We pack coding kits for a large school-equipment manufacturer, which reopens our price every year.
For its next kit we need a small two-wheel smart car that pupils program through a BBC micro:bit.

1. Take the micro:bit (card 51.6 × 43 × 1.6 mm) by its edge contacts, with its lamps, buttons and USB socket in reach.
2. Fit a storage box of 185 × 145 × 140 mm inside (length, width, height) and weigh at most 450 g ready to drive.
3. Carry 200 g of add-ons over its middle, at 0.3 m/s or more on the level, and up a slope of 1 in 10.
4. Follow a 20 mm black line on a light mat, and see a wall from 5 cm to 3 m ahead.
5. Drive for an hour on a charge, and recharge overnight from a 5 V, 0.5 A USB port. Teachers swap the energy store without tools; pupils must not reach a bare cell without one. The car also runs from our 6 to 12 V plug-in supplies (barrel plug 3.5 × 1.35 mm).
6. Accept our metal beams (8 mm hole grid, M4 screws) at nose and tail, and our sensors with RJ25 6P6C plugs, with two ports left spare. Take eight hobby servos, of which two small ones (0.2 A each) move while the car drives.
7. Survive a wheel held still by hand for a minute, and a fall from a 700 mm desk. Use is in dry classrooms at 5 to 35 °C.
8. We need 10,000 a year at EUR 21 each, without the micro:bit. Tooling for the whole car may cost EUR 60,000.
9. The maker is a small metal and plastics workshop. It assembles by hand, with hand tools, in at most 12 minutes a car, and has no room for parts that wait to cure.

# The design

**Loads on three small contacts**

The car comes out near 410 g, so with its add-ons it weighs 0.61 kg, or 6.0 N. Two wheels and one support in front carry it. I put that support 80 mm ahead of the axle and keep the weight about 26 mm ahead. The support then takes 6.0 × 26/80 = 1.95 N and each wheel 2.0 N.

The slope asks for 6.0 × 0.1 = 0.6 N, and rolling for about 0.2 N. On 64 mm tyres that is 0.8/2 × 0.032 = 0.013 N m per wheel.

**Frame, energy and card**

| Choice | Option | Outcome |
|---|---|---|
| Frame | Folded sheet | Chosen: one piece gives upright faces for motors, sensors and beams |
| | Moulded tub | Holes in the front and side walls need side cores in a large tool, and eight M4 threads need inserts; too much of the tooling money |
| | Flat plates | At least three brackets, for two motors and the front sensor, with their screws; costs assembly minutes |
| Energy | One lithium polymer cell, 2.2 Ah | Chosen: 42 g with its protection board |
| | Four rechargeable AA | About 108 g, which takes the car to 476 g |
| | Two lithium cells in series | Needs a step-up charger and balancing, for speed that nobody asked for |
| Card | Upright | Chosen: its socket takes 8.6 mm of the board's length; the car is 123 mm high |
| | Lying over the board | Covers 43 of the board's 90 mm, where the plugs stand |

**A sheet that is also the construction kit**

The chassis is 2 mm aluminium, 88 mm wide, with its deck 47.5 mm above the floor. The side walls run on past the deck. In front they form round ears with eight 4.3 mm holes on a 16 mm circle; behind they form tabs that rise at 45 degrees. Both take the beams.

An M4 thread in 2 mm of sheet has just under three turns, enough for the two sensor boards and the front support. The four pillars carry the controller and take the pushes on its plugs. Their holes therefore have drawn collars, which make the thread 3.8 mm deep, over five turns.

**Driving on 3.7 V**

The price points to the common 48:1 gearmotor, bought complete but with a steel shaft. It is sold for 200 rpm and 0.08 N m stalled at 6 V. About 3.45 V reach it from the cell:

- Speed: 200 × 3.45/6 = 115 rpm, or 0.39 m/s unloaded.
- Stall torque: 0.08 × 3.45/6 = 0.046 N m. The bridge's current limit holds it to 0.03 N m, and 0.02 N m is the steady rating. The slope needs 0.013.
- Grip: 0.03 N m is 0.94 N at the tyre, which needs a friction coefficient of 0.47 under 2.0 N.
- Bearing: the wheel's middle stands 14 mm outside the gearbox, so its bore takes 2.0 × 14 = 28 N mm.
- Shaft: a landing on a wheel can break the usual plastic one. Steel yields at about 350 N/mm², where nylon breaks near 70. The shaft is tapped, and an M2 × 6 machine screw with a dry locking patch holds the wheel on it.
- Structure: two M3 screws, 17.5 mm apart and 20.5 mm ahead of the shaft, hold the moments of the torque and the wheel's load with (30 + 2.0 × 20.5)/17.5 = 4.1 N each.

A blocked motor (6 V/1 A = 6 ohm) at 0.47 A makes 0.47² × 6 = 1.3 W of heat. There are no encoders; they would cost money, and the line sensor corrects the course.

**The third contact**

A swivelling caster swings round when the car backs away from a wall and pushes the nose aside. A ball in a socket collects lint. I use a fixed 12 mm roller, which slides sideways in turns. At a friction of 0.3 it resists with 0.3 × 1.95 × 80 = 47 N mm. The wheels, 113 mm apart, turn the car with 0.02/0.032 × 113 = 71 N mm at their steady rating.

**Seeing the line and the wall**

Two reflective heads stand 12 mm apart and 10 mm above the mat. Their 3 mm lenses span 15 mm, so both fit on the 20 mm line. The ultrasonic cans end 11 mm behind the ears' tips, so the ears meet a wall first. The cans' lower edges are 10 mm higher than the ears.

**A cell that pupils can't touch**

The cell lies in a screwed case on a hook-and-loop pad, under the controller. The teacher pulls its plug, peels the case off by a handle and draws it out between the rear pillars, which leave 57 mm for a 44.5 mm case. The cell itself needs a screwdriver.

With two leads the charger couldn't read the cell's temperature, and overnight the cell could overheat with nobody near. It therefore has a thermistor on a third lead and a three-way plug, and the charger stops outside the cell maker's limits.

**Pieces and processes**

| Piece | Material | Process | What it asks of the shape |
|---|---|---|---|
| Chassis | Aluminium 5052-H32 | Stamped, folded, tapped, anodised | 2 mm inner bends, notches at the corners |
| Wheel hub | ABS | Injection moulded | 1.5 mm walls, 1 degree of draft |
| Tyre | Natural rubber | Pressed and cured | Parting seam on the crown; must stretch off its core |
| Cell tray, lid | Flame-retardant ABS | Injection moulded | Open and shut tools |
| Caster fork | PA6 | Injection moulded | Two side cores for the pin |
| Caster roller | Acetal | Injection moulded | Gate clear of tread and bore |
| Three circuit boards | FR4, 1.6 mm | Etched, placed, soldered | Parts on standard pin grids |

Bought parts include the gearmotors, cell, transducers, connectors, pillars and screws. One M4 × 8 screw serves in eight places.

**Ports and cables**

The controller has four RJ25 jacks, two of them in use, and eight servo outputs with their own 5 V converter. The motor leads and the line sensor's cable drop through a 13 × 11 mm window in the deck, which passes a 9.65 mm wide plug. The ultrasonic cable runs forward under the controller.

The micro:bit's own USB socket passes no 5 V to the edge contacts. The controller therefore has a micro-B socket for the charger, on its rear edge beside the barrel socket.

**Assembly and service**

1. Solder a capacitor and the leads to each motor and shrink a sleeve over them. Screw the gearmotors inside the walls; push on the wheels with their tyres and drive their screws.
2. Fix the line board and the caster under the nose with the same two screws, then the ultrasonic board in front.
3. Fit pillars, pad and controller; plug in the cables.
4. Slide in the cell case, plug it in and insert the card.

Nothing waits to cure. A gearmotor comes out after its wheel, its plug and two screws.

**Check against the brief**

- Card: met. It stands upright with its lamps forward and its USB socket on top.
- Box: met. 164 × 129 × 123 mm over ears, tail tabs, tyres and card.
- Mass: not shown yet. About 410 g is an estimate, too near the 450 g limit; a complete car has to be weighed.
- Load and speed: met by calculation at 3.7 V, with about 0.36 m/s under the full load. The end of a charge, where about 0.3 m/s is left, is to be tested; a shortfall calls for a faster gear ratio.
- Slope: met, 0.013 of 0.02 N m.
- Line and wall: to be tested, both the heads at 10 mm and the ultrasonic range.
- One hour: met by calculation. Motors 0.74 A, card and sensors 0.28 A, two servos 0.64 A; 2.2/1.66 = 1.3 h.
- Overnight charge: met by calculation. The charger takes 0.45 A of the port's 0.5 A, so a charge lasts 2.2/0.45 = 4.9 h plus the final taper.
- Swap without tools, cell closed: met.
- Plug-in supply: a barrel socket with a step-down converter serves it, but its margin isn't shown. Driving with two servos takes about 1.5 A and the charger 0.45 A, of the converter's 2 A. Its output from 6 V has to be worked out, and whether the charger must pause during driving.
- Beams and two spare ports: met.
- Servos: met for two. About 0.55 A is left for them while driving, against 0.4 A. Eight stalled together open their fuse.
- Blocked wheel: the current is limited; the motor's temperature is to be tested.
- Fall from a desk: missed as yet. The steel shaft is about five times as strong as a plastic one, but a landing on one wheel would bend it. The fall brings 0.41 × 9.81 × 0.7 = 2.8 J, and the shaft yields at about 350 × 10 mm³/14 mm = 250 N. That needs at least 11 mm of give, where the tyre is 2.7 mm thick. A thicker, softer tyre or a stop beside the rim must take the rest; neither is in the model yet. Drop tests then have to show whether the shaft, the gearmotor's case, the wheel's hub and the upright card hold. The gearmotor is quick to change, but costs more than one with a plastic shaft.
- Dry classroom: met without seals; the temperature range is to be tested.
- Price and tooling: not costed; both must be reckoned against EUR 21 and EUR 60,000 before release. The bought gearmotors, the single-sheet frame, the single cell and the missing encoders serve them.
- Twelve minutes: to be tested; there are 16 screws, four nuts and four pillars, and two motors to solder.

Other weak spots:

- The cell case hides five of the deck's seven free round holes, so add-ons over the middle need beams from nose and tail.
- Cable loops stand out beside the controller and can be caught. They need shorter leads or a clip.
- 200 g hung from the tail tabs instead of the middle would lift almost all weight off the roller (2.0 N × 50 mm against 4.0 N × 26 mm). We have to ask the buyer whether pupils will load the tail.

**Not yet fit to fall**

The wheel's protection and the drop tests hold up the car's release.

design.py (build123d, millimetres) builds the pieces and their assembly, and ends with product, the parts list, where each made piece names the folder of its shop programs. Its other words: bodies: what moves as one, the first standing still; joins: how the copies of a body hold; joints: a tree, each at 0 in the pose drawn; holds_by: the pair that keeps a setting, or hand, or load; stops: copies that meet at the end of a range; rolls: how it runs on the floor; cables: drawn only; order: each copy with the way it comes from, and how far; show: about six seconds of the product at work; along: threaded on before the wire is fixed; carries: the load of its use; yearly: how many are made in a year; spec: the ratings, loads, sizes and flows of such a product; drives: what moves each axis; tools: tool points with their payload. Part 1 of 2:

FILE: design.py
"""Two-wheel micro:bit car: a folded chassis, two gearmotors, a controller board on pillars, an ultrasonic and a line sensor.

The nose points to -y, the car's left is +x, and the origin lies on the floor under the middle of the axle.
"""
import math

from build123d import *


GRID = 8
M4, M4_PITCH = 4, 0.7
M4_CLEAR = 4.3  # ISO 273 fine: every hole and slot that an M4 screw passes
DRAFT, BORE_DRAFT = 1, 0.6  # degrees, on the mouldings' walls and on their core pins
PLAY, SLIP = 0.2, 0.18  # on the diameter of the mouldings' running fits, and at the mouth of the wheel's socket, whose draft closes on the shaft
KNURL = 0.16  # what a knurl adds to the diameter of a steel pin

# Wheels
TYRE_D, TYRE_W, TYRE_CROWN, TYRE_EDGE = 64, 16, 1.6, 1.3
SEAM_W, SEAM_H = 0.5, 0.1  # the seam round the tyre's crown
AXLE_Z = TYRE_D / 2
WHEEL_X = 56.4
RIM_D, RIM_BORE, RIM_W = 58.6, 55, 9
TYRE_STRETCH = 1.2  # the tyre's groove is this much smaller than the rim
HUB_WALL, WEB_Z = 1.5, -3
PLATEAU_R, LOBES, LOBE_AT, LOBE_R, LOBE_HOLE = 20.5, 8, 17, 7, 8.5
BOSS_D, BOSS_END, WELL_D = 8.6, -13.4, 5  # the socket for the shaft and the well for its screw
M2, M2_PITCH, M2_CLEAR, M2_L = 2, 0.4, 2.4, 6  # the screws of the wheels
TAPPING_D, TAPPING_L, TAPPING_CLEAR, TAPPING_PILOT = 2.2, 8, 2.4, 1.8  # the screws of the cell's case

# Chassis
SHEET, BEND_R = 2, 2
OUTER_R = BEND_R + SHEET
HALF_W = 44
DECK_Z, SILL_Z, KEEL_Z = 47.5, 17.5, 12.5  # deck, underside of the return flanges, lower edge of the side walls
NOSE_Y, TAIL_Y = -85, 28
RELIEF = 0.5  # the corner notches reach this far past the bends
END_HALF_W = HALF_W - OUTER_R - RELIEF
RETURN_L = 12  # flat length of the return flanges
TAIL_HALF_W, TAIL_TAPER_Z = 20, 41.5  # the rear wall narrows below this height
EAR_Y, EAR_R, EAR_HOLE = -98, 12, 8
EAR_Z = SILL_Z + EAR_R
KEEL_FROM, KEEL_TO = -82, -48
TAB_Y, TAB_Z, TAB_END, TAB_RISE = 50, 45.5, 54, 45  # the tail tab's last holes, its end, its slope in degrees
TAB_ROWS, TAB_HALF, TAB_ROOT_Z = 9, 14.5, 39.5  # rows of holes and edges, above and below its middle line
ZIGZAG_Y, ZIGZAG_HALF, ZIGZAG_W, ZIGZAG_LOW, ZIGZAG_TOP, ZIGZAG_DIP = -64.5, 11, 4, 19.5, 38.5, 27
FACE_Z = 39.5  # upper row of holes in the front wall
SMILE_HALF, SMILE_Z, SMILE_SAG, SMILE_W = 9, 29.8, 3, 4.2
PILLAR_X, PILLAR_DY, PILLAR_L, PILLAR_AF, PILLAR_STUD = 32, 40, 25, 6, 6
COLLAR_H = 1.8  # tapped collars under the deck, for the pillars
BOARD_Y = -26
DECK_SLOT_X = 24
WINDOW_Y, WINDOW_W, WINDOW_L = -59.5, 13, 11  # passes an RJ25 plug and the motors' plugs
CASTER_SCREW_Y = -76
SHAFT_HOLE, PEG_HOLE, M3_CLEAR, HOOK_SLOT = 11, 4.5, 3.4, (8, 5.5)  # the wheel's boss turns in the shaft hole
PILLARS = [(x, BOARD_Y + y) for y in (-PILLAR_DY, PILLAR_DY) for x in (-PILLAR_X, PILLAR_X)]
DECK_HOLES = [(x, BOARD_Y - PILLAR_DY) for x in (-2 * GRID, 2 * GRID)] + [(x, 18) for x in (-GRID, 0, GRID)] + [(-GRID, 0), (-GRID, -12)]
FACE_HOLES = [(k * GRID, FACE_Z) for k in (-3, 0, 3)] + [(k * GRID, FACE_Z - 2 * GRID) for k in (-3, 3)]
FLANGE_HOLES = [(x, TAIL_Y - 10.5) for x in (-GRID, GRID)]
FACE_TAPS, FLANGE_TAPS = [(x, FACE_Z) for x in (-GRID, GRID)], [(x, CASTER_SCREW_Y) for x in (-GRID, GRID)]  # tapped M4 for the sensors

# TT gearmotor, 48 to 1, a bought unit: z is the output shaft, z = 0 the middle of the gearbox, and the motor lies at -x
GEARBOX_REAR, GEARBOX_FRONT, GEARBOX_W, GEARBOX_HALF = 11.2, -26, 22.5, 9.4
NECK_END, NECK_D, NECK_HALF = -37, 22.4, 8.5
HOOK_X, HOOK_L, HOOK_W, HOOK_H = -29.5, 3.6, 4, 0.75
BOLT_X, BOLT_Y, BOLT_HOLE, BOLT_L = -20.5, 8.75, 3.1, 25
CASE_SCREW_X, CASE_SCREW_Y, CASE_SCREW_Z = -23.1, 5.3, 7
LUG_X, PEG_X, PEG_D, PEG_H = 14.3, -11, 4, 2
SHAFT_D, SHAFT_FLATS, SHAFT_OUT, SHAFT_BORE_L = 5.4, 3.7, 9, 7
SHAFT_END = GEARBOX_HALF + SHAFT_OUT
HUB_SEAT = HALF_W - SHEET + SHAFT_OUT - WHEEL_X  # the shaft's end bears here in the wheel's hub
MOTOR_D, MOTOR_FLATS, MOTOR_L, MOTOR_CAP, MOTOR_BOSS, TERMINAL_Y = 20.1, 15.1, 25, 5, 6.1, 6.6
MOTOR_END = GEARBOX_FRONT - MOTOR_L
TERMINAL_T = 0.4
SUPPRESSOR_D, SUPPRESSOR_L, SUPPRESSOR_WIRE, SUPPRESSOR_BACK = 2.5, 3.8, 0.5, 3.4  # the capacitor behind the motor's end, under the sleeve
STRAP_T, STRAP_W = 0.75, 11
SLEEVE_FROM, SLEEVE_PINCH, SLEEVE_END, SLEEVE_T = -39.5, -57.5, -60, 0.3

# Caster
ROLLER_Y, ROLLER_D, ROLLER_W, ROLLER_PIN, ROLLER_PIN_HOLE = -80, 12, 4.6, 2, 1.96
ROLLER_GATE_R, ROLLER_GATE_D = 4.7, 0.8  # the gate's pip on the side of the rim
FORK_T, FORK_GAP, FORK_W = 2, 5, 8

# Boards: x and y from the middle of the controller
PCB = 1.6
SCREW_RING = 6.6  # the gilded rings round the sensors' screw holes
BOARD_W, BOARD_L, BOARD_R = 74, 90, 4
BOARD_Z = DECK_Z + PILLAR_L
PITCH, POST, POST_HOLE, TAIL = 2.54, 0.64, 1, 3  # pin headers
JACK_WIRE, GRIP = 0.45, 0.03  # a jack's square pins; how much a housing's holes are smaller than its pins
JACK_L, JACK_W, JACK_H, JACK_AXIS, JACK_DEPTH = 13, 12, 14, 8, 11.3  # RJ25, 6P6C
PLUG_W, PLUG_H, PLUG_L = 9.65, 6.6, 14.2  # RJ25 plug
JACK_PINS = [(-3.2 if k % 2 else -5.7, (k - 2.5) * 1.27) for k in range(6)]
JACK_PEGS, JACK_PEG_D, JACK_PIN_HOLE = [(2, -4), (2, 4)], 2.4, 0.9
JACKS = [(30.2, -29.3, 0), (30.2, -14.1, 0), (-30.2, -14.1, 180), (-30.2, -29.3, 180)]  # x, y, turn
MOTOR_PORTS = [(24.5, -3.8, 0), (24.5, 2.6, 0), (-24.5, 2.6, 180), (-24.5, -3.8, 180)]  # KF2510, right angle
MOTOR_PORT_PINS, MOTOR_PORT_AXIS, MOTOR_PLUG_END = [(-1.2, -PITCH / 2), (-1.2, PITCH / 2)], 2.7, 16.3
BANK_X, SERVO_Y, ANALOGUE_Y, DIGITAL_Y = 13.6, -9.8, -27, -21
STEPPER_X, STEPPER_Y = 35, 12
STRIPS = {  # colour: (x, y, pins); signal inboard, then 5 V, then ground
    "Blue": [(-BANK_X, SERVO_Y, 8)],
    "Yellow": [(BANK_X, DIGITAL_Y, 8), (-BANK_X, ANALOGUE_Y, 4)],
    "Red": [(-BANK_X - PITCH, SERVO_Y, 8), (BANK_X + PITCH, DIGITAL_Y, 8), (-BANK_X - PITCH, ANALOGUE_Y, 4)],
    "Black": [(-BANK_X - 2 * PITCH, SERVO_Y, 8), (BANK_X + 2 * PITCH, DIGITAL_Y, 8), (-BANK_X - 2 * PITCH, ANALOGUE_Y, 4),
              (STEPPER_X, STEPPER_Y, 5), (-STEPPER_X, STEPPER_Y, 5)],
}
SOCKET_Y, SOCKET_L, SOCKET_W, SOCKET_H, SOCKET_SEAT = 10, 57, 6.6, 9.8, 4.4  # micro:bit edge socket, 2 x 40
FINGERS, FINGER_PITCH, SOCKET_TOE = 40, 1.27, 4.3
SWITCH_AT, SWITCH_L, SWITCH_W, SWITCH_H, SWITCH_TRAVEL, KNOB = (34.1, 28.7), 12, 5.3, 5.8, 3, 2.4
SWITCH_PINS, SWITCH_LEGS = [(0, -2.5), (0, 0), (0, 2.5)], [(0, -5.6), (0, 5.6)]
CELL_PORT_AT, CELL_PORT_MOUTH, CELL_PORT_AXIS = (21.4, 39.8), 4.4, 2.8  # JST PH, right angle
CELL_PORT_TABS, CELL_PORT_TAB = [(-4.35, 2.6), (4.35, 2.6)], (0.4, 2.6, (0, 3))  # soldered down, they take the plug's force
DC_AT, DC_L = (1.5, 34.2), 11.5  # barrel socket 3.5 x 1.35
DC_PINS, LEG_HOLE = [(0, 0), (0, 5), (-3.3, 2.5)], 1.4
USB_AT, USB_L, USB_LEGS = (-14, 40), 5.6, [(-3.45, 2.8), (3.45, 2.8)]  # micro-B, for the charger
BUZZER_AT, BUZZER_W, BUZZER_H = (12.8, -40.2), 8.5, 3.5
LIGHT_AT, EMITTER_AT, RECEIVER_AT = (0.6, -40.5), (-5.8, -34), (-15.3, -38.6)
LAMP_PINS, RECEIVER_PINS = [(-PITCH / 2, 0), (PITCH / 2, 0)], [(-PITCH, 0), (0, 0), (PITCH, 0)]

CARD_W, CARD_H, CARD_R = 51.6, 43, 3  # BBC micro:bit
RING_XS, RING_Y, RING_HOLE = (-21.59, -11.43, 0, 11.43, 21.59), 7.2, 4
MATRIX_Y, MATRIX_PITCH, BUTTON_X, BUTTON_H, RESET_X = 20.6, 4, 19.8, 3.2, -10.3

SONAR_W, SONAR_TOP, SONAR_WING, SONAR_FOOT = 56, 32, 8.5, -4  # y from the row of screw holes
CAN_X, CAN_Y, CAN_D, CAN_L, CAN_PINS = 16, 20, 16, 12.5, [(-5, 0), (5, 0)]
UPRIGHT_Y, UPRIGHT_W, UPRIGHT_H, UPRIGHT_L = 19.3, 13, 16, 16  # the sonar's top-entry RJ25 jack
UPRIGHT_PINS = [((k - 2.5) * 1.27, -3.8 if k % 2 else -6.3) for k in range(6)]
UPRIGHT_PEGS, UPRIGHT_PEG_D, UPRIGHT_AXIS = [(-5, 2), (5, 2)], 3.1, 2.6
SPARE_PORT_Y = 10

LINE_W, LINE_FRONT, LINE_REAR = 24, -23.2, 24.8  # y from the caster's screws
HEAD_X, HEAD_Y, HEAD_H = 6, -18.4, 5.8
HEAD_PINS = [(1.2, -2), (-1.2, -2), (-1.2, 2), (1.2, 2)]  # the lamp's cathode and anode
LINE_JACK_Y = 18

CORE, LEAD = 1.2, 1.4  # a core of the flat sensor cables; motor and cell leads

# Cell pack: a pouch cell 104050 in a screwed case, on a hook-and-loop pad
CELL_W, CELL_L, CELL_T, CELL_BOARD_L = 40, 51.5, 10, 4.5
CELL_SIDE, CELL_REAR, CELL_SWELL = 0.5, 2, 1  # room beside the cell, behind its protection board, and above it
TAPE_T, PAD_T, PAD_W, PAD_L = 0.5, 2.5, 30, 44
PACK_Y, PACK_WALL, PACK_R, PACK_LIP = -10, 1.5, 2.5, 1
PACK_W, PACK_L = CELL_W + 2 * (CELL_SIDE + PACK_WALL), CELL_L + CELL_SIDE + CELL_REAR + 2 * PACK_WALL  # at its floor
PACK_RIM = PACK_WALL + TAPE_T + CELL_T + CELL_SWELL
PACK_FLARE = PACK_RIM * math.tan(math.radians(DRAFT))
PACK_BOSS_D, PACK_BOSS_H = 4.8, 8.5
PACK_SCREWS = [(0, side * (PACK_L / 2 + 1.5)) for side in (-1, 1)]
HANDLE_W, HANDLE_L, HANDLE_T = 20, 14.5, 2  # the tab by which it is peeled off its pad
PACK_LEAD_X, PACK_LEAD_GAP = 15, 1.3  # tray and lid pinch the leads here

UP = (Align.CENTER, Align.CENTER, Align.MIN)


def block(xs, ys, zs, mode=Mode.ADD):
    """A box between limits; a single number is a size about zero."""
    spans = [sorted(s) if isinstance(s, tuple) else (-s / 2, s / 2) for s in (xs, ys, zs)]
    with Locations(tuple(low for low, _ in spans)):
        Box(*(high - low for low, high in spans), align=Align.MIN, mode=mode)


def post(d, z0, z1, mode=Mode.ADD, draft=0):
    """A round along z; with draft it narrows from z0 to z1."""
    small = d - 2 * abs(z1 - z0) * math.tan(math.radians(draft))
    with Locations((0, 0, min(z0, z1))):
        if draft:
            Cone(*((d / 2, small / 2) if z0 < z1 else (small / 2, d / 2)), abs(z1 - z0), align=UP, mode=mode)
        else:
            Cylinder(d / 2, abs(z1 - z0), align=UP, mode=mode)


def knurl(d, z0, z1):
    """Eight straight ribs on a pin of diameter d."""
    with PolarLocations((d + KNURL - 0.4) / 2, 8):
        post(0.4, z0, z1)


def outline(corners, plane=Plane.XY):
    """A face through corners (u, v) or (u, v, radius)."""
    with BuildSketch(plane) as face:
        with BuildLine():
            Polyline(*[c[:2] for c in corners], close=True)
        make_face()
        for u, v, radius in (c for c in corners if len(c) == 3):
            fillet(face.vertices().sort_by_distance((u, v, 0))[0], radius)
    return face.sketch


def both_sides(half):
    """The corners of a symmetric outline, from those at +u."""
    return half + [(-c[0], *c[1:]) for c in reversed(half) if c[0]]


def flatted(d, flats, plane=Plane.XY):
    with BuildSketch(plane) as section:
        Circle(d / 2)
        Rectangle(d + 1, flats, mode=Mode.INTERSECT)
    return section.sketch


def moved(points, x, y, turn=0):
    c, s = math.cos(math.radians(turn)), math.sin(math.radians(turn))
    return [(x + u * c - v * s, y + u * s + v * c) for u, v in points]


def row(count, pitch=PITCH):
    return [(0, (k - (count - 1) / 2) * pitch) for k in range(count)]


# ---------------------------------------------------------------- chassis

def tab_y(z, above):
    """Where the line that runs so far above the tail tab's middle reaches the height z."""
    return TAB_Y + (z - above - TAB_Z) / math.tan(math.radians(TAB_RISE))


def tab_point(back, above):
    return TAB_Y - back * math.cos(math.radians(TAB_RISE)), TAB_Z + above - back * math.sin(math.radians(TAB_RISE))


def side_wall_corners():
    """(y, z, radius) round a side wall, from the front end of its bend to the rear end."""
    front, rear, top = NOSE_Y + OUTER_R + RELIEF, TAIL_Y - OUTER_R - RELIEF, DECK_Z - OUTER_R
    end_z = TAB_Z + (TAB_END - TAB_Y) * math.tan(math.radians(TAB_RISE))
    return [(front, top), (front, EAR_Z + EAR_R, 1), (EAR_Y - EAR_R, EAR_Z + EAR_R, EAR_R - 0.1), (EAR_Y - EAR_R, SILL_Z, EAR_R - 0.1),
            (KEEL_FROM, SILL_Z, 40), (KEEL_TO, KEEL_Z, 40), (tab_y(KEEL_Z, -TAB_HALF), KEEL_Z, 8), (TAB_END, end_z - TAB_HALF, 4),
            (TAB_END, end_z + TAB_HALF, 3), (tab_y(TAB_ROOT_Z, TAB_HALF), TAB_ROOT_Z, 2), (rear, TAB_ROOT_Z, 1), (rear, top)]


def side_wall_holes():
    """(y, z, diameter): the ear, the tail tab and the gearmotor's seat."""
    ring = [(EAR_Y + GRID * math.cos(k * math.pi / 4), EAR_Z + GRID * math.sin(k * math.pi / 4), M4_CLEAR) for k in range(8)]
    tab = [(*tab_point(k * GRID, above), M4_CLEAR) for k in range(3) for above in (-TAB_ROWS, TAB_ROWS)]
    seat = [(0, AXLE_Z, SHAFT_HOLE), (PEG_X, AXLE_Z, PEG_HOLE), (BOLT_X, AXLE_Z - BOLT_Y, M3_CLEAR), (BOLT_X, AXLE_Z + BOLT_Y, M3_CLEAR)]
    return [(EAR_Y, EAR_Z, EAR_HOLE), *ring, *tab, *seat]


def side_wall_slots():
    """(one centre, the other, width): along the tail tab, and for the strap's hook."""
    hook, reach = HOOK_X - HOOK_L / 2, (HOOK_SLOT[0] - HOOK_SLOT[1]) / 2
    return [(tab_point(0, 0), tab_point(2 * GRID, 0), M4_CLEAR), ((hook - reach, AXLE_Z), (hook + reach, AXLE_Z), HOOK_SLOT[1])]


def zigzag_corners():
    inner = ZIGZAG_HALF - ZIGZAG_W
    half = [(0, ZIGZAG_DIP, 2), (inner, ZIGZAG_TOP - 5.5, 1), (inner, ZIGZAG_LOW, 1.9), (ZIGZAG_HALF, ZIGZAG_LOW, 1.9),
            (ZIGZAG_HALF, ZIGZAG_TOP, 2), (inner + 0.5, ZIGZAG_TOP, 2), (0, ZIGZAG_DIP + 5, 1)]
    return [(ZIGZAG_Y + u, z, r) for u, z, r in both_sides(half)]


def smile():
    with BuildSketch() as slot:
        with BuildLine(mode=Mode.PRIVATE) as middle:
            ThreePointArc((-SMILE_HALF, SMILE_Z), (0, SMILE_Z - SMILE_SAG), (SMILE_HALF, SMILE_Z))
        SlotArc(middle.edges()[0], SMILE_W)
    return slot.sketch


def make_chassis():
    under, wall_top = DECK_Z - SHEET, DECK_Z - OUTER_R
    front, rear = NOSE_Y + OUTER_R, TAIL_Y - OUTER_R
    with BuildPart() as chassis:
        # deck with the front and rear walls and their return flanges
        with BuildSketch(Plane.YZ):
            with Locations(((NOSE_Y + TAIL_Y) / 2, (DECK_Z + SILL_Z) / 2)):
                RectangleRounded(TAIL_Y - NOSE_Y, DECK_Z - SILL_Z, OUTER_R)
                RectangleRounded(TAIL_Y - NOSE_Y - 2 * SHEET, DECK_Z - SILL_Z - 2 * SHEET, BEND_R, mode=Mode.SUBTRACT)
            with Locations(((front + rear) / 2, SILL_Z)):
                Rectangle(rear - front - 2 * RETURN_L, 4 * SHEET, mode=Mode.SUBTRACT)
        extrude(amount=END_HALF_W, both=True)
        for side in (-1, 1):
            taper = [(END_HALF_W, TAIL_TAPER_Z), (TAIL_HALF_W, SILL_Z + OUTER_R + SHEET), (TAIL_HALF_W, 0), (HALF_W, 0), (HALF_W, TAIL_TAPER_Z)]
            extrude(outline([(side * x, z) for x, z in taper], Plane.XZ), amount=TAIL_Y + 1, dir=(0, 1, 0), mode=Mode.SUBTRACT)
        fillet(chassis.edges().filter_by(Axis.Z).filter_by_position(Axis.Z, SILL_Z, SILL_Z + SHEET).filter_by_position(Axis.Y, front + 1, rear - 1), 3)
        # the two long bends
        with BuildSketch(Plane.XZ.offset(-(rear - RELIEF))):
            with Locations((0, wall_top - OUTER_R)):
                RectangleRounded(2 * HALF_W, 4 * OUTER_R, OUTER_R)
                RectangleRounded(2 * (HALF_W - SHEET), 4 * OUTER_R - 2 * SHEET, BEND_R, mode=Mode.SUBTRACT)
            with Locations((0, DECK_Z)):
                Rectangle(3 * HALF_W, 2 * OUTER_R, mode=Mode.INTERSECT)
        extrude(amount=rear - front - 2 * RELIEF)
        # side walls
        with BuildSketch(Plane.YZ.offset(HALF_W - SHEET), Plane.YZ.offset(-HALF_W)):
            add(outline(side_wall_corners()))
            add(outline(zigzag_corners()), mode=Mode.SUBTRACT)
            for y, z, d in side_wall_holes():
                with Locations((y, z)):
                    Circle(d / 2, mode=Mode.SUBTRACT)
            for a, b, width in side_wall_slots():
                SlotCenterPoint(((a[0] + b[0]) / 2, (a[1] + b[1]) / 2), b, width, mode=Mode.SUBTRACT)
        extrude(amount=SHEET, dir=(1, 0, 0))
        with Locations(*PILLARS):
            post(M4 + SHEET, under - COLLAR_H, under)
            post(M4, under - COLLAR_H, DECK_Z, Mode.SUBTRACT)
        # openings of the deck
        with BuildSketch(Plane.XY.offset(under)):
            with Locations(*DECK_HOLES):
                Circle(M4_CLEAR / 2)
            with Locations((-DECK_SLOT_X, BOARD_Y), (DECK_SLOT_X, BOARD_Y)):
                SlotCenterToCenter(2 * PILLAR_DY, M4_CLEAR, rotation=90)
            with Locations((0, WINDOW_Y)):
                RectangleRounded(WINDOW_W, WINDOW_L, 2)
        extrude(amount=SHEET, mode=Mode.SUBTRACT)
        # front wall
        with BuildSketch(Plane.XZ.offset(-NOSE_Y)):
            with Locations(*FACE_HOLES):
                Circle(M4_CLEAR / 2)
            with Locations(*FACE_TAPS):
                Circle(M4 / 2)
            add(smile())
        extrude(amount=SHEET, dir=(0, 1, 0), mode=Mode.SUBTRACT)
        for d, places in ((M4_CLEAR, FLANGE_HOLES), (M4, FLANGE_TAPS)):
            with Locations(*places):
                post(d, SILL_Z, SILL_Z + SHEET, Mode.SUBTRACT)
    return chassis.part


# ---------------------------------------------------------------- wheels and caster

def make_wheel_hub():
    half, web_top, lean = RIM_W / 2, WEB_Z + HUB_WALL, math.tan(math.radians(DRAFT))
    outside, inside = RIM_D / 2, RIM_BORE / 2
    with BuildPart() as hub:
        rim = [(0, WEB_Z), (inside, WEB_Z), (inside + 0.1, -half), (outside - 0.1, -half), (outside, WEB_Z),
               (outside - (half - WEB_Z) * lean, half), (inside + (half - web_top) * lean, half), (inside, web_top), (0, web_top)]
        revolve(outline(rim, Plane.XZ), Axis.Z)
        # the lobed middle stands level with the rim and is cored from behind
        for inset, start, top, mode in ((0, web_top, half, Mode.ADD), (HUB_WALL, WEB_Z, half - HUB_WALL, Mode.SUBTRACT)):
            post(2 * (PLATEAU_R - inset), start, top, mode, DRAFT)
            with PolarLocations(LOBE_AT, LOBES):
                post(2 * (LOBE_R - inset), start, top, mode, DRAFT)
        post(BOSS_D + 0.4, half - HUB_WALL, BOSS_END, draft=DRAFT)
        for k in range(4):
            with BuildSketch(Plane.XY.offset(half - HUB_WALL)):
                with Locations(Rot(0, 0, 90 * k) * Pos(GRID - 0.5, 0)):
                    Rectangle(9, 1.2)  # ribs
            extrude(amount=-4, taper=DRAFT)
        with PolarLocations(LOBE_AT, LOBES):
            post(LOBE_HOLE, half - HUB_WALL, half, Mode.SUBTRACT)
        with PolarLocations(GRID, LOBES, 180 / LOBES):
            post(M4_CLEAR, half - HUB_WALL, half, Mode.SUBTRACT)
        post(WELL_D + 0.4, half, HUB_SEAT + HUB_WALL, Mode.SUBTRACT, DRAFT)
        post(M2_CLEAR, HUB_SEAT, HUB_SEAT + HUB_WALL, Mode.SUBTRACT)
        # socket for the TT gearmotor's shaft, 5.4 with flats 3.7 apart, 8 deep, with a lead-in
        extrude(flatted(SHAFT_D + SLIP, SHAFT_FLATS + SLIP, Plane.XY.offset(BOSS_END)), amount=HUB_SEAT - BOSS_END, taper=BORE_DRAFT, mode=Mode.SUBTRACT)
        chamfer(hub.faces().sort_by(Axis.Z)[0].inner_wires()[0].edges(), 0.4)
    return hub.part


def make_tyre():
    half, shoulder, lip, groove = TYRE_W / 2, TYRE_D / 2 - TYRE_CROWN, RIM_BORE / 2, (RIM_D - TYRE_STRETCH) / 2
    with BuildPart() as tyre:
        with BuildSketch(Plane.XZ) as section:
            with BuildLine():
                ThreePointArc((shoulder, -half), (TYRE_D / 2 - SEAM_H, 0), (shoulder, half))
                Polyline((shoulder, half), (lip, half), (lip, RIM_W / 2), (groove, RIM_W / 2), (groove, -RIM_W / 2),
                         (lip, -RIM_W / 2), (lip, -half), (shoulder, -half))
            make_face()
            fillet(section.vertices().group_by(Axis.X)[-1], TYRE_EDGE)
            fillet(section.vertices().group_by(Axis.X)[0], 0.5)
            with Locations((TYRE_D / 2, 0)):
                Rectangle(1, SEAM_W, align=(Align.MAX, Align.CENTER))
        revolve(axis=Axis.Z)
    return tyre.part


def make_caster_fork():
    """z = 0 is the face that bears on the line board, y = 0 the row of screws."""
    ahead, drop = ROLLER_Y - CASTER_SCREW_Y, SILL_Z - PCB - ROLLER_D / 2
    with BuildPart() as fork:
        with BuildSketch():
            SlotCenterToCenter(2 * GRID, GRID)
            with Locations((0, ahead + 1)):
                RectangleRounded(FORK_W + 1, 12, 1.5)
        extrude(amount=-FORK_T)
        for side in (-1, 1):
            cheek = [(ahead - 4.5, -FORK_T), (ahead - 2.4, -drop - 2.8, 2.5), (ahead + 2.4, -drop - 2.8, 2.5), (ahead + 6.5, -FORK_T)]
            extrude(outline(cheek, Plane.YZ.offset(side * (FORK_GAP / 2 - 0.2))), amount=2, dir=(side, 0, 0))
        # draft on the cheeks' faces
        slope = drop * math.tan(math.radians(DRAFT))
        gap = [(0, -FORK_T), (FORK_GAP / 2 - slope / 2, -FORK_T), (FORK_GAP / 2 + slope, -2 * drop), (0, -2 * drop)]
        flank = [(FORK_W / 2 + slope / 2, -FORK_T), (FORK_W, -FORK_T), (FORK_W, -2 * drop), (FORK_W / 2 - slope, -2 * drop)]
        for cut in (gap, flank):
            for side in (-1, 1):
                extrude(outline([(side * x, z) for x, z in cut], Plane.XZ), amount=15, both=True, mode=Mode.SUBTRACT)
        with Locations((-GRID, 0), (GRID, 0)):
            post(M4_CLEAR, -FORK_T, 0, Mode.SUBTRACT)
        with Locations(Location((0, ahead, -drop), (0, 90, 0))):
            post(ROLLER_PIN_HOLE, -FORK_W, FORK_W, Mode.SUBTRACT)  # the pin's knurl bites in here
    return fork.part


def make_caster_roller():
    half, bore = ROLLER_W / 2, (ROLLER_PIN + PLAY) / 2
    with BuildPart() as roller:
        with BuildSketch(Plane.XZ):
            with BuildLine():
                tread = ThreePointArc((ROLLER_D / 2 - 0.8, -half + 0.3), (ROLLER_D / 2, 0), (ROLLER_D / 2 - 0.8, half - 0.3))
                cored = [(4.2, half - 0.3), (4, 0.8), (2.4, 0.8), (2.2, half), (bore, half)]
                Polyline(tread @ 1, *cored, *[(r, -z) for r, z in reversed(cored)], tread @ 0)
            make_face()
        revolve(axis=Axis.Z)
        with Locations((ROLLER_GATE_R, 0)):
            post(ROLLER_GATE_D, half - 0.3, half - 0.1)
    return roller.part


def make_caster_pin():
    """Its head bears at z = 0; the knurl ends inside the first cheek."""
    with BuildPart() as pin:
        post(ROLLER_PIN, -FORK_W, 0)
        post(3.5, 0, 0.8)
        chamfer(pin.edges().group_by(Axis.Z)[0] + pin.edges().group_by(Axis.Z)[-1], 0.2)
        knurl(ROLLER_PIN, -1.3, 0)
    return pin.part


# ---------------------------------------------------------------- gearmotor

def make_gearbox_case():
    """Both halves of the gearbox with the neck that holds the motor; its gears are not drawn."""
    with BuildPart() as case:
        corners = [(GEARBOX_REAR, GEARBOX_W / 2, 3.2), (GEARBOX_FRONT, GEARBOX_W / 2, 0.8)]
        extrude(outline(corners + [(x, -y, r) for x, y, r in reversed(corners)]), amount=GEARBOX_HALF, both=True)
        with BuildSketch() as seam:
            add(case.faces().sort_by(Axis.Z)[-1].moved(Pos(0, 0, -GEARBOX_HALF)))
            offset(seam.sketch, amount=-0.2, mode=Mode.SUBTRACT)
        extrude(seam.sketch, amount=0.15, both=True, mode=Mode.SUBTRACT)
        neck = Plane.YZ.offset(NECK_END)
        extrude(flatted(NECK_D, 2 * NECK_HALF, neck), amount=GEARBOX_FRONT - NECK_END + 0.6)
        extrude(flatted(MOTOR_D + 0.1, MOTOR_FLATS + 0.1, neck), amount=GEARBOX_FRONT - NECK_END, mode=Mode.SUBTRACT)
        hook = [(HOOK_X, NECK_HALF), (HOOK_X, NECK_HALF + HOOK_H), (HOOK_X - 1.2, NECK_HALF + HOOK_H), (HOOK_X - HOOK_L, NECK_HALF)]
        for side in (-1, 1):
            extrude(outline([(x, side * z) for x, z in hook], Plane.XZ), amount=HOOK_W / 2, both=True)
        with BuildSketch():
            with Locations((LUG_X, 0)):
                Circle(2.7)
                Rectangle(LUG_X - GEARBOX_REAR + 0.5, 5.4, align=(Align.MAX, Align.CENTER))
                Circle(BOLT_HOLE / 2, mode=Mode.SUBTRACT)
        extrude(amount=1.5, both=True)
        post(9, GEARBOX_HALF, GEARBOX_HALF + 0.4)
        post(SHAFT_D + PLAY, -GEARBOX_HALF + 1.4, GEARBOX_HALF + 0.4, Mode.SUBTRACT)
        with Locations((PEG_X, 0)):
            post(PEG_D, GEARBOX_HALF, GEARBOX_HALF + PEG_H)
        chamfer(case.edges().group_by(Axis.Z)[-1], 0.4)
        with Locations((BOLT_X, BOLT_Y), (BOLT_X, -BOLT_Y)):
            post(BOLT_HOLE, -GEARBOX_HALF, GEARBOX_HALF, Mode.SUBTRACT)
        with Locations((CASE_SCREW_X, CASE_SCREW_Y), (CASE_SCREW_X, -CASE_SCREW_Y)):
            post(3.5, CASE_SCREW_Z, GEARBOX_HALF, Mode.SUBTRACT)
            post(3.1, CASE_SCREW_Z, CASE_SCREW_Z + 1.4, draft=10)  # the heads of its own two screws
    return case.part


def make_output_shaft():
    flats_from = GEARBOX_HALF + 0.6
    with BuildPart() as output:
        post(SHAFT_D, -GEARBOX_HALF + 1.5, flats_from)
        extrude(flatted(SHAFT_D, SHAFT_FLATS, Plane.XY.offset(flats_from)), amount=SHAFT_END - flats_from)
        chamfer(output.faces().sort_by(Axis.Z)[-1].edges(), 0.3)
        post(M2, SHAFT_END - SHAFT_BORE_L, SHAFT_END, Mode.SUBTRACT)  # tapped for the wheel's screw
    return output.part


def strap_inside():
    """(x, z) along the inner face of one leg, from the motor's end to the tip."""
    return [(MOTOR_END, MOTOR_FLATS / 2), (NECK_END - 2, MOTOR_FLATS / 2 + 0.15), (NECK_END - 0.3, NECK_HALF), (GEARBOX_FRONT - 0.8, NECK_HALF + 0.1)]


def make_motor_strap():
    inner = strap_inside()
    outer = [(MOTOR_END - 1, inner[0][1] + STRAP_T, 1), (inner[1][0] - 0.3, inner[1][1] + STRAP_T), (inner[2][0] - 0.3, inner[2][1] + STRAP_T),
             (inner[3][0], inner[3][1] + STRAP_T)]
    leg = inner + outer[::-1]
    with BuildPart() as strap:
        extrude(outline(leg + [(c[0], -c[1], *c[2:]) for c in reversed(leg)], Plane.XZ), amount=STRAP_W, both=True)
        plan = [(MOTOR_END - 2, STRAP_W / 2 - 0.8), (GEARBOX_FRONT, STRAP_W / 2)]
        extrude(outline(plan + [(x, -y) for x, y in reversed(plan)]), amount=GEARBOX_HALF + 1, both=True, mode=Mode.INTERSECT)
        block((HOOK_X - HOOK_L - 0.4, HOOK_X), HOOK_W + 0.6, 3 * NECK_HALF, Mode.SUBTRACT)
        with Locations(Location((MOTOR_END, 0, 0), (0, 90, 0))):
            post(MOTOR_BOSS + 0.3, -2, 1, Mode.SUBTRACT)
    return strap.part


def make_motor_sleeve():
    """Shrunk over can and strap; its glued end is pinched flat on the leads, and takes their pull off the terminals."""
    flats = 2 * (NECK_HALF + 0.02)
    with BuildPart() as sleeve:
        for grow, mode in ((2 * SLEEVE_T, Mode.ADD), (0, Mode.SUBTRACT)):
            neck = flatted(MOTOR_D + grow, flats + grow, Plane.YZ.offset(MOTOR_END - 1.2))
            extrude(neck, amount=SLEEVE_FROM - MOTOR_END + 1.2, mode=mode)
            lip = flatted(17 + grow, LEAD + grow, Plane.YZ.offset(SLEEVE_PINCH))
            loft([neck, lip], ruled=True, mode=mode)
            extrude(lip, amount=SLEEVE_END - SLEEVE_PINCH, mode=mode)
    return sleeve.part


def make_motor_can():
    """Size 130, its front face at z = 0."""
    with BuildPart() as can:
        extrude(flatted(MOTOR_D, MOTOR_FLATS), amount=MOTOR_CAP - MOTOR_L)
        fillet(can.faces().sort_by(Axis.Z)[-1].edges(), 0.9)
    return can.part


def make_motor_end_cap():
    with BuildPart() as cap:
        extrude(flatted(MOTOR_D - 0.4, MOTOR_FLATS, Plane.XY.offset(-MOTOR_L)), amount=MOTOR_CAP)
        post(MOTOR_BOSS, -MOTOR_L - 1.6, -MOTOR_L)
    return cap.part


def make_motor_terminals():
    with BuildPart() as terminals:
        with Locations((-TERMINAL_Y, 0), (TERMINAL_Y, 0)):
            block(TERMINAL_T, 2, (-MOTOR_L - 3, -MOTOR_L))
    return terminals.part


def make_motor_capacitor():
    """Damps the brushes' sparks; its leads are bent to lie along the inner faces of the terminals."""
    back, reach = -MOTOR_L - SUPPRESSOR_BACK, TERMINAL_Y - TERMINAL_T / 2
    with BuildPart() as capacitor:
        with Locations(Location((0, 0, back), (0, 90, 0))):
            post(SUPPRESSOR_D, -SUPPRESSOR_L / 2, SUPPRESSOR_L / 2)
        fillet(capacitor.edges().filter_by(GeomType.CIRCLE), 0.6)
        block(2 * reach, SUPPRESSOR_WIRE, (back - SUPPRESSOR_WIRE / 2, back + SUPPRESSOR_WIRE / 2))
        for side in (-1, 1):
            block((side * (reach - SUPPRESSOR_WIRE), side * reach), SUPPRESSOR_WIRE, (back, -MOTOR_L - 1))
    return capacitor.part


# ---------------------------------------------------------------- boards

def drilled(corners, holes):
    """A bare board; holes are (diameter, places)."""
    with BuildPart() as board:
        with BuildSketch():
            add(outline(corners))
            for d, places in holes:
                with Locations(*places):
                    Circle(d / 2, mode=Mode.SUBTRACT)
        extrude(amount=PCB, dir=(0, 0, 1))
    return board.part


CONTROLLER_OUTLINE = both_sides([(BOARD_W / 2, -BOARD_L / 2, BOARD_R), (BOARD_W / 2, BOARD_L / 2, BOARD_R)])
CONTROLLER_SCREWS = [(x, y - BOARD_Y) for x, y in PILLARS]
SONAR_OUTLINE = both_sides([(12, SONAR_FOOT, 2.5), (19, SONAR_WING, 2), (SONAR_W / 2, SONAR_WING, 3), (SONAR_W / 2, SONAR_TOP, 3)])
SONAR_SCREWS = [(-GRID, 0), (0, 0), (GRID, 0)]
LINE_OUTLINE = both_sides([(LINE_W / 2, LINE_FRONT, 3.5), (LINE_W / 2, LINE_REAR, 3.5)])
LINE_SCREWS = [(x, y) for x in (-GRID, GRID) for y in (-GRID, 0)]


def make_controller_board():
    posts = [p for strips in STRIPS.values() for x, y, count in strips for p in moved(row(count), x, y)]
    posts += [p for at in MOTOR_PORTS for p in moved(MOTOR_PORT_PINS, *at)] + moved(SWITCH_PINS, *SWITCH_AT)
    leads = [p for at in JACKS for p in moved(JACK_PINS, *at)]
    leads += moved(LAMP_PINS, *LIGHT_AT) + moved(LAMP_PINS, *EMITTER_AT) + moved(RECEIVER_PINS, *RECEIVER_AT)
    return drilled(CONTROLLER_OUTLINE, [(M4_CLEAR, CONTROLLER_SCREWS), (POST_HOLE, posts), (JACK_PIN_HOLE, leads),
                                        (JACK_PEG_D, [p for at in JACKS for p in moved(JACK_PEGS, *at)]),
                                        (LEG_HOLE, moved(SWITCH_LEGS, *SWITCH_AT) + moved(DC_PINS, *DC_AT) + moved(USB_LEGS, *USB_AT))])


def make_sonar_board():
    """The transducers stand on the underside, which faces forward."""
    posts = moved(CAN_PINS, -CAN_X, CAN_Y) + moved(CAN_PINS, CAN_X, CAN_Y) + moved(row(3), 0, SPARE_PORT_Y, 90)
    return drilled(SONAR_OUTLINE, [(M4_CLEAR, SONAR_SCREWS), (POST_HOLE, posts), (JACK_PIN_HOLE, moved(UPRIGHT_PINS, 0, UPRIGHT_Y)),
                                   (UPRIGHT_PEG_D, moved(UPRIGHT_PEGS, 0, UPRIGHT_Y))])


def make_line_board():
    leads = moved(HEAD_PINS, -HEAD_X, HEAD_Y) + moved(HEAD_PINS, HEAD_X, HEAD_Y) + moved(JACK_PINS, 0, LINE_JACK_Y, 90)
    return drilled(LINE_OUTLINE, [(M4_CLEAR, LINE_SCREWS), (JACK_PIN_HOLE, leads), (JACK_PEG_D, moved(JACK_PEGS, 0, LINE_JACK_Y, 90))])


# ---------------------------------------------------------------- parts soldered to the boards; each stands on z = 0

def jack_mouth():
    """The RJ25 opening about the plug's axis x, from its floor at x = 0; the latch lies below."""
    floor = -PLUG_H / 2 - 0.1
    with BuildPart() as mouth:
        block((0, JACK_DEPTH + 1), PLUG_W + 0.2, PLUG_H + 0.2)
        block((0, JACK_DEPTH - 1.2), 6.3, (floor - 2.8, floor))
        block((0, JACK_DEPTH + 1), 6.3, (floor - 1.5, floor))
        block((0, JACK_DEPTH + 1), 3.6, (floor - 2.8, floor))
    return mouth.part


def jack_wires():
    """Six contact wires along the roof of the opening."""
    with BuildPart() as wires:
        with Locations(*row(6, 1.02)):
            block((0, 7), 0.4, (PLUG_H / 2 - 0.25, PLUG_H / 2 + 0.1))
    return wires.part


JACK_PLUG_AT = Pos(JACK_L / 2 - JACK_DEPTH, 0, JACK_AXIS)
UPRIGHT_PLUG_AT = Plane((0, UPRIGHT_AXIS, UPRIGHT_L - JACK_DEPTH), x_dir=(0, 0, 1), z_dir=(0, 1, 0)).location


def make_jack():
    with BuildPart() as jack:
        block(JACK_L, JACK_W, (0, JACK_H))
        chamfer(jack.faces().sort_by(Axis.Z)[-1].edges(), 0.25)
        add(JACK_PLUG_AT * jack_mouth(), mode=Mode.SUBTRACT)
        with Locations(*JACK_PEGS):
            post(JACK_PEG_D - 0.15, -TAIL, 0)
        chamfer(jack.edges().group_by(Axis.Z)[0], 0.4)
        with Locations(*JACK_PINS):
            block(JACK_WIRE - GRIP, JACK_WIRE - GRIP, (0, 1.5), Mode.SUBTRACT)
    return jack.part


def make_jack_contacts():
    with BuildPart() as contacts:
        add(JACK_PLUG_AT * jack_wires())
        with Locations(*JACK_PINS):
            block(JACK_WIRE, JACK_WIRE, (-TAIL, 1.5))
    return contacts.part


def make_upright_jack():
    with BuildPart() as jack:
        block(UPRIGHT_W, UPRIGHT_H, (0, UPRIGHT_L))
        chamfer(jack.faces().sort_by(Axis.Z)[-1].edges(), 0.25)
        add(UPRIGHT_PLUG_AT * jack_mouth(), mode=Mode.SUBTRACT)
        with Locations(*UPRIGHT_PEGS):
            post(UPRIGHT_PEG_D - 0.15, -TAIL, 0)
        chamfer(jack.edges().group_by(Axis.Z)[0], 0.5)
        with Locations(*UPRIGHT_PINS):
            block(JACK_WIRE - GRIP, JACK_WIRE - GRIP, (0, 1.5), Mode.SUBTRACT)
    return jack.part


def make_upright_jack_contacts():
    with BuildPart() as contacts:
        add(UPRIGHT_PLUG_AT * jack_wires())
        with Locations(*UPRIGHT_PINS):
            block(JACK_WIRE, JACK_WIRE, (-TAIL, 1.5))
    return contacts.part


def make_port_label():
    with BuildPart() as label:
        with BuildSketch():
            RectangleRounded(12, 14.5, 1.2)
        extrude(amount=0.15)
    return label.part


def make_sensor_plug():
    """RJ25 plug along x, its nose at x = 0."""
    under, catch = -PLUG_H / 2, JACK_DEPTH - 1.3
    with BuildPart() as plug:
        block((0, PLUG_L), PLUG_W, PLUG_H)
        chamfer(plug.faces().sort_by(Axis.X)[0].edges(), 0.3)
        with Locations(*row(6, 1.02)):
            block((0, 7.2), 0.5, (PLUG_H / 2 - 0.25, PLUG_H / 2), Mode.SUBTRACT)
        block((PLUG_L - 2, PLUG_L), 7.6, 2.4, Mode.SUBTRACT)  # the cable's way in
        latch = [(0.6, under), (0.9, under - 0.7), (catch, under - 2.2), (catch, under - 1.4), (2.4, under - 0.2), (2.4, under)]
        extrude(outline(latch, Plane.XZ), amount=3, both=True)
        lever = [(catch, under - 2.2), (PLUG_L - 0.5, under - 2.8), (PLUG_L - 0.5, under - 2), (catch, under - 1.4)]
        extrude(outline(lever, Plane.XZ), amount=1.6, both=True)
    return plug.part


def make_strip_pins(count):
    with BuildPart() as pins:
        with Locations(*row(count)):
            block(POST, POST, (-TAIL, PITCH + 6))
    return pins.part


def make_strip(count):
    with BuildPart() as strip:
        with BuildSketch() as plan:
            Rectangle(PITCH - 0.04, count * PITCH)
            with Locations(*moved(row(count + 1), -PITCH / 2, 0), *moved(row(count + 1), PITCH / 2, 0)):
                Rectangle(0.6, 0.6, rotation=45, mode=Mode.SUBTRACT)
            with Locations(*row(count)):
                Rectangle(POST - GRIP, POST - GRIP, mode=Mode.SUBTRACT)
        extrude(plan.sketch, amount=PITCH)
    return strip.part


def make_angled_pins():
    with BuildPart() as pins:
        with Locations(*row(3)):
            block(POST, POST, (-TAIL, 4.6))
            block((0, 8.4), POST, (4.6 - POST, 4.6))
    return pins.part


def make_motor_port_pins():
    with BuildPart() as pins:
        with Locations(*MOTOR_PORT_PINS):
            block(POST, POST, (-TAIL, MOTOR_PORT_AXIS + POST / 2))
            block((0, 11.5), POST, (MOTOR_PORT_AXIS - POST / 2, MOTOR_PORT_AXIS + POST / 2))
    return pins.part


def make_motor_port():
    """KF2510 header; its tongue has a ramp that catches the plug."""
    with BuildPart() as port:
        block((0, 3.3), 5.4, (0, 6))
        tongue = [(3.3, 6), (10.5, 6), (10.5, 5.5), (8.4, 4.6), (7.6, 4.6), (7.6, 5.2), (3.3, 5.2)]
        extrude(outline(tongue, Plane.XZ), amount=1.4, both=True)
        with Locations(*[(0, y, MOTOR_PORT_AXIS) for _, y in MOTOR_PORT_PINS]):
            block((0, 3.3), POST - GRIP, POST - GRIP, Mode.SUBTRACT)
    return port.part


def make_motor_plug():
    with BuildPart() as plug:
        block((3.3, MOTOR_PLUG_END), 5.8, (0.3, 4.5))
        with Locations((0, -2.25), (0, 2.25)):
            block((3.3, 11), 1.3, (4.5, 5.8))  # keying ribs
        extrude(outline([(3.8, 4.5), (6.4, 5.05), (7.5, 5.05), (7.5, 4.5)], Plane.XZ), amount=1.6, both=True)
        with Locations(*[(0, y, MOTOR_PORT_AXIS) for _, y in MOTOR_PORT_PINS]):
            block((3.3, 10.6), POST, POST, Mode.SUBTRACT)
            block((MOTOR_PLUG_END - 3, MOTOR_PLUG_END), 1.9, 2.6, Mode.SUBTRACT)
    return plug.part


def make_card_socket():
    with BuildPart() as socket:
        extrude(outline(both_sides([(SOCKET_L / 2 - 1.5, -SOCKET_W / 2), (SOCKET_L / 2, -SOCKET_W / 2 + 1.5),
                                    (SOCKET_L / 2, SOCKET_W / 2 - 1.5), (SOCKET_L / 2 - 1.5, SOCKET_W / 2)])), amount=SOCKET_H)
        block(CARD_W + 0.3, PCB + 0.3, (SOCKET_SEAT, SOCKET_H), Mode.SUBTRACT)
        chamfer(socket.faces().sort_by(Axis.Z)[-1].inner_wires()[0].edges(), 0.5)
        block(CARD_W, SOCKET_W, (0, 0.25), Mode.SUBTRACT)
        for side in (-1, 1):
            block(CARD_W, (side * 0.6, side * 1.9), (0, SOCKET_H - 1.5), Mode.SUBTRACT)  # room for the contacts
    return socket.part


def make_card_socket_contacts():
    leaf = [(SOCKET_TOE, 0), (1.4, 0), (1.4, 4.4), (PCB / 2 - 0.08, 6.4), (1.3, 7.8), (1.55, 7.8), (PCB / 2 + 0.17, 6.4), (1.65, 4.4), (1.65, 0.25), (SOCKET_TOE, 0.25)]
    with BuildPart() as contact:
        extrude(outline(leaf, Plane.YZ), amount=0.25, both=True)
    with BuildPart() as contacts:
        with Locations(*[Location((y, 0, 0), (0, 0, turn)) for _, y in row(FINGERS, FINGER_PITCH) for turn in (0, 180)]):
            add(contact.part)
    return contacts.part


def make_switch_body():
    with BuildPart() as body:
        block(SWITCH_W, SWITCH_L, (0, SWITCH_H))
        fillet(body.edges().filter_by(Axis.X).group_by(Axis.Z)[-1], 0.5)
        block((-1, SWITCH_W / 2 - 0.4), KNOB + SWITCH_TRAVEL + 3.4, (1.2, SWITCH_H - 0.8), Mode.SUBTRACT)
        block((0, SWITCH_W), KNOB + SWITCH_TRAVEL, (1.9, 2.1 + KNOB), Mode.SUBTRACT)  # its ends stop the knob
        with Locations(*SWITCH_PINS):
            block(0.7, 0.4, (-TAIL, 0))
        with Locations(*SWITCH_LEGS):
            block(1.1, 0.4, (-TAIL, 0))
    return body.part


def make_switch_knob():
    with BuildPart() as knob:
        block((-0.95, SWITCH_W / 2 - 0.45), KNOB + 3, (1.25, SWITCH_H - 0.85))
        block((0, SWITCH_W / 2 + 6.2), KNOB, (2, 2 + KNOB))
        chamfer(knob.faces().sort_by(Axis.X)[-1].edges(), 0.3)
    return knob.part


def make_cell_port():
    """JST PH socket, its mouth toward +y."""
    with BuildPart() as port:
        block(9.9, (-1.6, CELL_PORT_MOUTH), (0, 5.5))
        block(7, (-0.4, CELL_PORT_MOUTH), (1, 4.6), Mode.SUBTRACT)
        with Locations((-4.55, 0), (4.55, 0)):
            block(0.8, (-3.2, -1.6), (0, 4))
            block(0.8, (1, CELL_PORT_MOUTH), (4, 5.5), Mode.SUBTRACT)
        with Locations((-2.7, 0), (2.7, 0)):
            block(0.8, (0.6, 2), (4.6, 5.5), Mode.SUBTRACT)  # windows for the plug's barbs
        with Locations(*CELL_PORT_TABS):
            block(*CELL_PORT_TAB, Mode.SUBTRACT)
    return port.part


def make_cell_port_pins():
    with BuildPart() as pins:
        with Locations((-2, 0), (0, 0), (2, 0)):
            block(0.5, (-4.3, -1.6), (0, 0.4))
            block(0.5, (-2.1, -1.6), (0, CELL_PORT_AXIS + 0.25))
            block(0.5, (-0.4, 3), (CELL_PORT_AXIS - 0.25, CELL_PORT_AXIS + 0.25))
        with Locations(*CELL_PORT_TABS):
            block(*CELL_PORT_TAB)
    return pins.part


def make_cell_plug():
    # JST PH plug on the cell's leads
    with BuildPart() as plug:
        block(6.85, (-0.4, CELL_PORT_MOUTH + 1), (1.05, 4.55))
        block(7.8, (CELL_PORT_MOUTH + 1, CELL_PORT_MOUTH + 2), (0.6, 5))
        for x in (-2.7, 2.7):
            extrude(outline([(0.7, 4.55), (1.9, 4.95), (1.9, 4.55)], Plane.YZ.offset(x)), amount=0.3, both=True)
        with Locations((-2, 0, CELL_PORT_AXIS), (0, 0, CELL_PORT_AXIS), (2, 0, CELL_PORT_AXIS)):
            block(0.5, (-0.4, 3.2), 0.5, Mode.SUBTRACT)
            block(1.6, (CELL_PORT_MOUTH, CELL_PORT_MOUTH + 2), 2, Mode.SUBTRACT)
    return plug.part


def make_barrel_socket():
    """For a 3.5 x 1.35 plug, its mouth toward +y."""
    mouth = DC_L - 0.7
    with BuildPart() as socket:
        block(6.4, (mouth - 2.5, mouth), (0, 6.5))
        block(6.4, (-0.7, mouth), (0, 3.6))
        with Locations(Location((0, mouth, 3.6), (90, 0, 0))):
            post(5.2, 0, DC_L)
            post(3.9, 0, 8.5, Mode.SUBTRACT)
            post(1.3, 1, 8.5)
        with Locations(*DC_PINS):
            block(1, 0.6, (-TAIL, 0))
    return socket.part

def make_usb_socket():
    """USB micro-B, its mouth toward +y; two legs through the board take the plug's force."""
    with BuildPart() as socket:
        shell = both_sides([(2.7, 0), (3.7, 1), (3.7, 2.6, 0.5)])
        extrude(outline(shell, Plane.XZ), amount=USB_L, dir=(0, 1, 0))
        with Locations(*USB_LEGS):
            block(0.5, 1, (-PCB - 0.4, 1.2))
        mouth = both_sides([(2.6, 0.3), (3.4, 1.1), (3.4, 2.3)])
        extrude(outline(mouth, Plane.XZ.offset(-1)), amount=USB_L, dir=(0, 1, 0), mode=Mode.SUBTRACT)
        block(3.6, (0.9, USB_L - 1), (1.4, 2))  # tongue
    return socket.part


def make_buzzer():
    with BuildPart() as buzzer:
        block(BUZZER_W, BUZZER_W, (0, BUZZER_H))
        chamfer(buzzer.edges().filter_by(Axis.Z), 1.6)
        fillet(buzzer.faces().sort_by(Axis.Z)[-1].edges(), 0.3)
        block(3.6, (-BUZZER_W / 2, -BUZZER_W / 2 + 2), (2, 2.8), Mode.SUBTRACT)  # sound slot
    return buzzer.part


def make_light_sensor():
    with BuildPart() as sensor:
        post(5, 0, 4.2)
        fillet(sensor.edges().group_by(Axis.Z)[-1], 1.5)
        post(5.7, 0, 1)
        with Locations(*LAMP_PINS):
            post(0.6, -TAIL, 0)
    return sensor.part


def make_infrared_emitter():
    """A 5 mm lamp that lies on the board and shines forward."""
    with BuildPart() as emitter:
        with Locations(Location((0, -2, 2.85), (90, 0, 0))):
            post(5, 0, 8.6)
            fillet(emitter.edges().group_by(Axis.Y)[0], 2.4)
            post(5.7, 0, 1)
        with Locations(*LAMP_PINS):
            block(0.5, 0.5, (-TAIL, 3.1))
            block(0.5, (-2, 0), (2.6, 3.1))
    return emitter.part


def make_infrared_receiver():
    with BuildPart() as receiver:
        block(5.8, (-1.9, 1), (0, 7.8))
        with Locations(Location((0, -1.9, 4.8), (90, 0, 0))):
            post(4.2, 0, 2)
        fillet(receiver.edges().group_by(Axis.Y)[0], 1.9)
        with Locations(*RECEIVER_PINS):
            post(0.6, -TAIL, 0)
    return receiver.part


def make_receiver_shield():
    with BuildPart() as shield:
        block(6.3, (-1.4, 1.25), (0.5, 8.05))
        block(5.8, (-1.9, 1), (0, 7.8), Mode.SUBTRACT)
    return shield.part


def make_transducer():
    with BuildPart() as can:
        post(CAN_D, 0, CAN_L)
        fillet(can.edges().group_by(Axis.Z)[-1], 0.6)
        post(CAN_D - 2.6, CAN_L - 1.2, CAN_L, Mode.SUBTRACT)
        with Locations(*CAN_PINS):
            post(0.8, -TAIL, 0)
    return can.part


def make_transducer_screen():
    with BuildPart() as screen:
        post(CAN_D - 2.6, CAN_L - 1.2, CAN_L - 0.9)
    return screen.part


def make_line_head():
    with BuildPart() as head:
        block(4.4, 8.8, (0, HEAD_H))
        with Locations((0, -1.7), (0, 1.7)):
            post(3, HEAD_H - 1.6, HEAD_H, Mode.SUBTRACT)
            post(2.6, HEAD_H - 1.6, HEAD_H - 0.3, draft=20)
        with Locations(*HEAD_PINS):
            post(0.6, -PCB - 0.8, 0)
    return head.part


# ---------------------------------------------------------------- micro:bit: y from its lower edge, z = 0 in its middle, the lamps toward +z

def make_card():
    with BuildPart() as card:
        with BuildSketch(Plane.XY.offset(-PCB / 2)):
            add(outline(both_sides([(CARD_W / 2, 0, 1.5), (CARD_W / 2, CARD_H, CARD_R)])))
            with Locations(*[(x, RING_Y) for x in RING_XS]):
                Circle(RING_HOLE / 2 + 0.1, mode=Mode.SUBTRACT)
        extrude(amount=PCB)
        for x, y, size in ((15, 27, 6), (-12, 24, 5), (18, 17, 2), (18, 13, 2)):  # processor, USB chip, compass, accelerometer
            with Locations((x, y)):
                block(size, size, (-PCB / 2 - 0.9, -PCB / 2))
    return card.part


def make_card_contacts():
    with BuildPart() as contacts:
        with BuildSketch(Plane.XY.offset(PCB / 2), Plane.XY.offset(-PCB / 2 - 0.04)):
            with Locations(*[(x, RING_Y) for x in RING_XS]):
                Circle(RING_HOLE / 2 + 0.7)
                Rectangle(4.7, RING_Y - 0.4, align=(Align.CENTER, Align.MAX))
            with Locations(*[(y, 2.6) for _, y in row(FINGERS, FINGER_PITCH) if min(abs(y - x) for x in RING_XS) > 2.5]):
                Rectangle(0.9, 4.4)
        extrude(amount=0.04)
        with Locations(*[(x, RING_Y) for x in RING_XS]):
            post(RING_HOLE + 0.2, -PCB / 2, PCB / 2)
            post(RING_HOLE, -PCB, PCB, Mode.SUBTRACT)
    return contacts.part


def make_card_lamps():
    with BuildPart() as lamps:
        with Locations((0, MATRIX_Y)):
            with GridLocations(MATRIX_PITCH, MATRIX_PITCH, 5, 5):
                block(0.9, 1.7, (PCB / 2, PCB / 2 + 0.6))
    return lamps.part


BUTTONS = [Pos(x, MATRIX_Y, PCB / 2) for x in (-BUTTON_X, BUTTON_X)] + [Location((RESET_X, CARD_H - 3.6, -PCB / 2), (180, 0, 0))]


def make_card_buttons():
    with BuildPart() as buttons:
        with Locations(*BUTTONS):
            block(6.2, 6.2, (0, BUTTON_H))
            post(4.4, BUTTON_H - 0.6, BUTTON_H, Mode.SUBTRACT)
    return buttons.part


def make_card_button_caps():
    """The plungers, each caught under its cover by a flange, and the rivets of the covers."""
    with BuildPart() as caps:
        with Locations(*BUTTONS):
            post(4.3, BUTTON_H - 0.6, BUTTON_H)
            post(3.5, BUTTON_H, BUTTON_H + 1.45, draft=4)
            with GridLocations(4.4, 4.4, 2, 2):
                post(1, BUTTON_H + 0.25, BUTTON_H + 0.55)
    return caps.part


def make_card_metal():
    """The USB micro-B shell, and the buttons' covers and feet."""
    with BuildPart() as metal:
        shell = both_sides([(2.7, -PCB / 2), (3.7, -PCB / 2 - 1), (3.7, -PCB / 2 - 2.6, 0.5)])
        extrude(outline(shell, Plane.XZ.offset(-CARD_H - 1)), amount=5.6, dir=(0, -1, 0))
        mouth = both_sides([(2.6, -PCB / 2 - 0.3), (3.4, -PCB / 2 - 1.1), (3.4, -PCB / 2 - 2.3)])
        extrude(outline(mouth, Plane.XZ.offset(-CARD_H - 1)), amount=4, dir=(0, -1, 0), mode=Mode.SUBTRACT)
        for low, flare in ((-PCB / 2 - 0.3, 0.35), (-PCB / 2 - 2.6, -0.35)):
            lip = [(CARD_H + 1, low), (CARD_H + 1, low + 0.3), (CARD_H + 1.6, low + 0.3 + flare), (CARD_H + 1.6, low + flare)]
            extrude(outline(lip, Plane.YZ), amount=2.5, both=True)
        with Locations(*BUTTONS):
            block(6, 6, (BUTTON_H, BUTTON_H + 0.25))
            post(3.6, BUTTON_H, BUTTON_H + 0.25, Mode.SUBTRACT)
            with GridLocations(4.5, 7.6, 2, 2):
                block(0.9, 1.4, (0, 0.5))
    return metal.part


def make_card_battery_socket():
    with BuildPart() as socket:
        with Locations((-19.5, CARD_H - 3)):
            block(7.9, (-6.5, 0), (-PCB / 2 - 5.5, -PCB / 2))
            block(5, (-4.8, 0), (-PCB / 2 - 4.6, -PCB / 2 - 1), Mode.SUBTRACT)
    return socket.part


# ---------------------------------------------------------------- cell pack and fasteners

def make_cell():
    with BuildPart() as cell:
        block(CELL_W, (-CELL_L / 2, CELL_L / 2 - CELL_BOARD_L), (0, CELL_T))
        fillet(cell.edges().filter_by(Axis.Y), 3)
        fillet(cell.faces().sort_by(Axis.Y)[0].edges(), 1.2)
    return cell.part


def make_cell_protection():
    with BuildPart() as board:
        block(CELL_W - 1.5, (CELL_L / 2 - CELL_BOARD_L, CELL_L / 2), (CELL_T / 2 - 1.8, CELL_T / 2 + 1.8))
        fillet(board.faces().sort_by(Axis.Y)[-1].edges(), 0.5)
    return board.part


def make_pad(thickness):
    with BuildPart() as pad:
        with BuildSketch():
            RectangleRounded(PAD_W, PAD_L, 2)
        extrude(amount=thickness)
    return pad.part
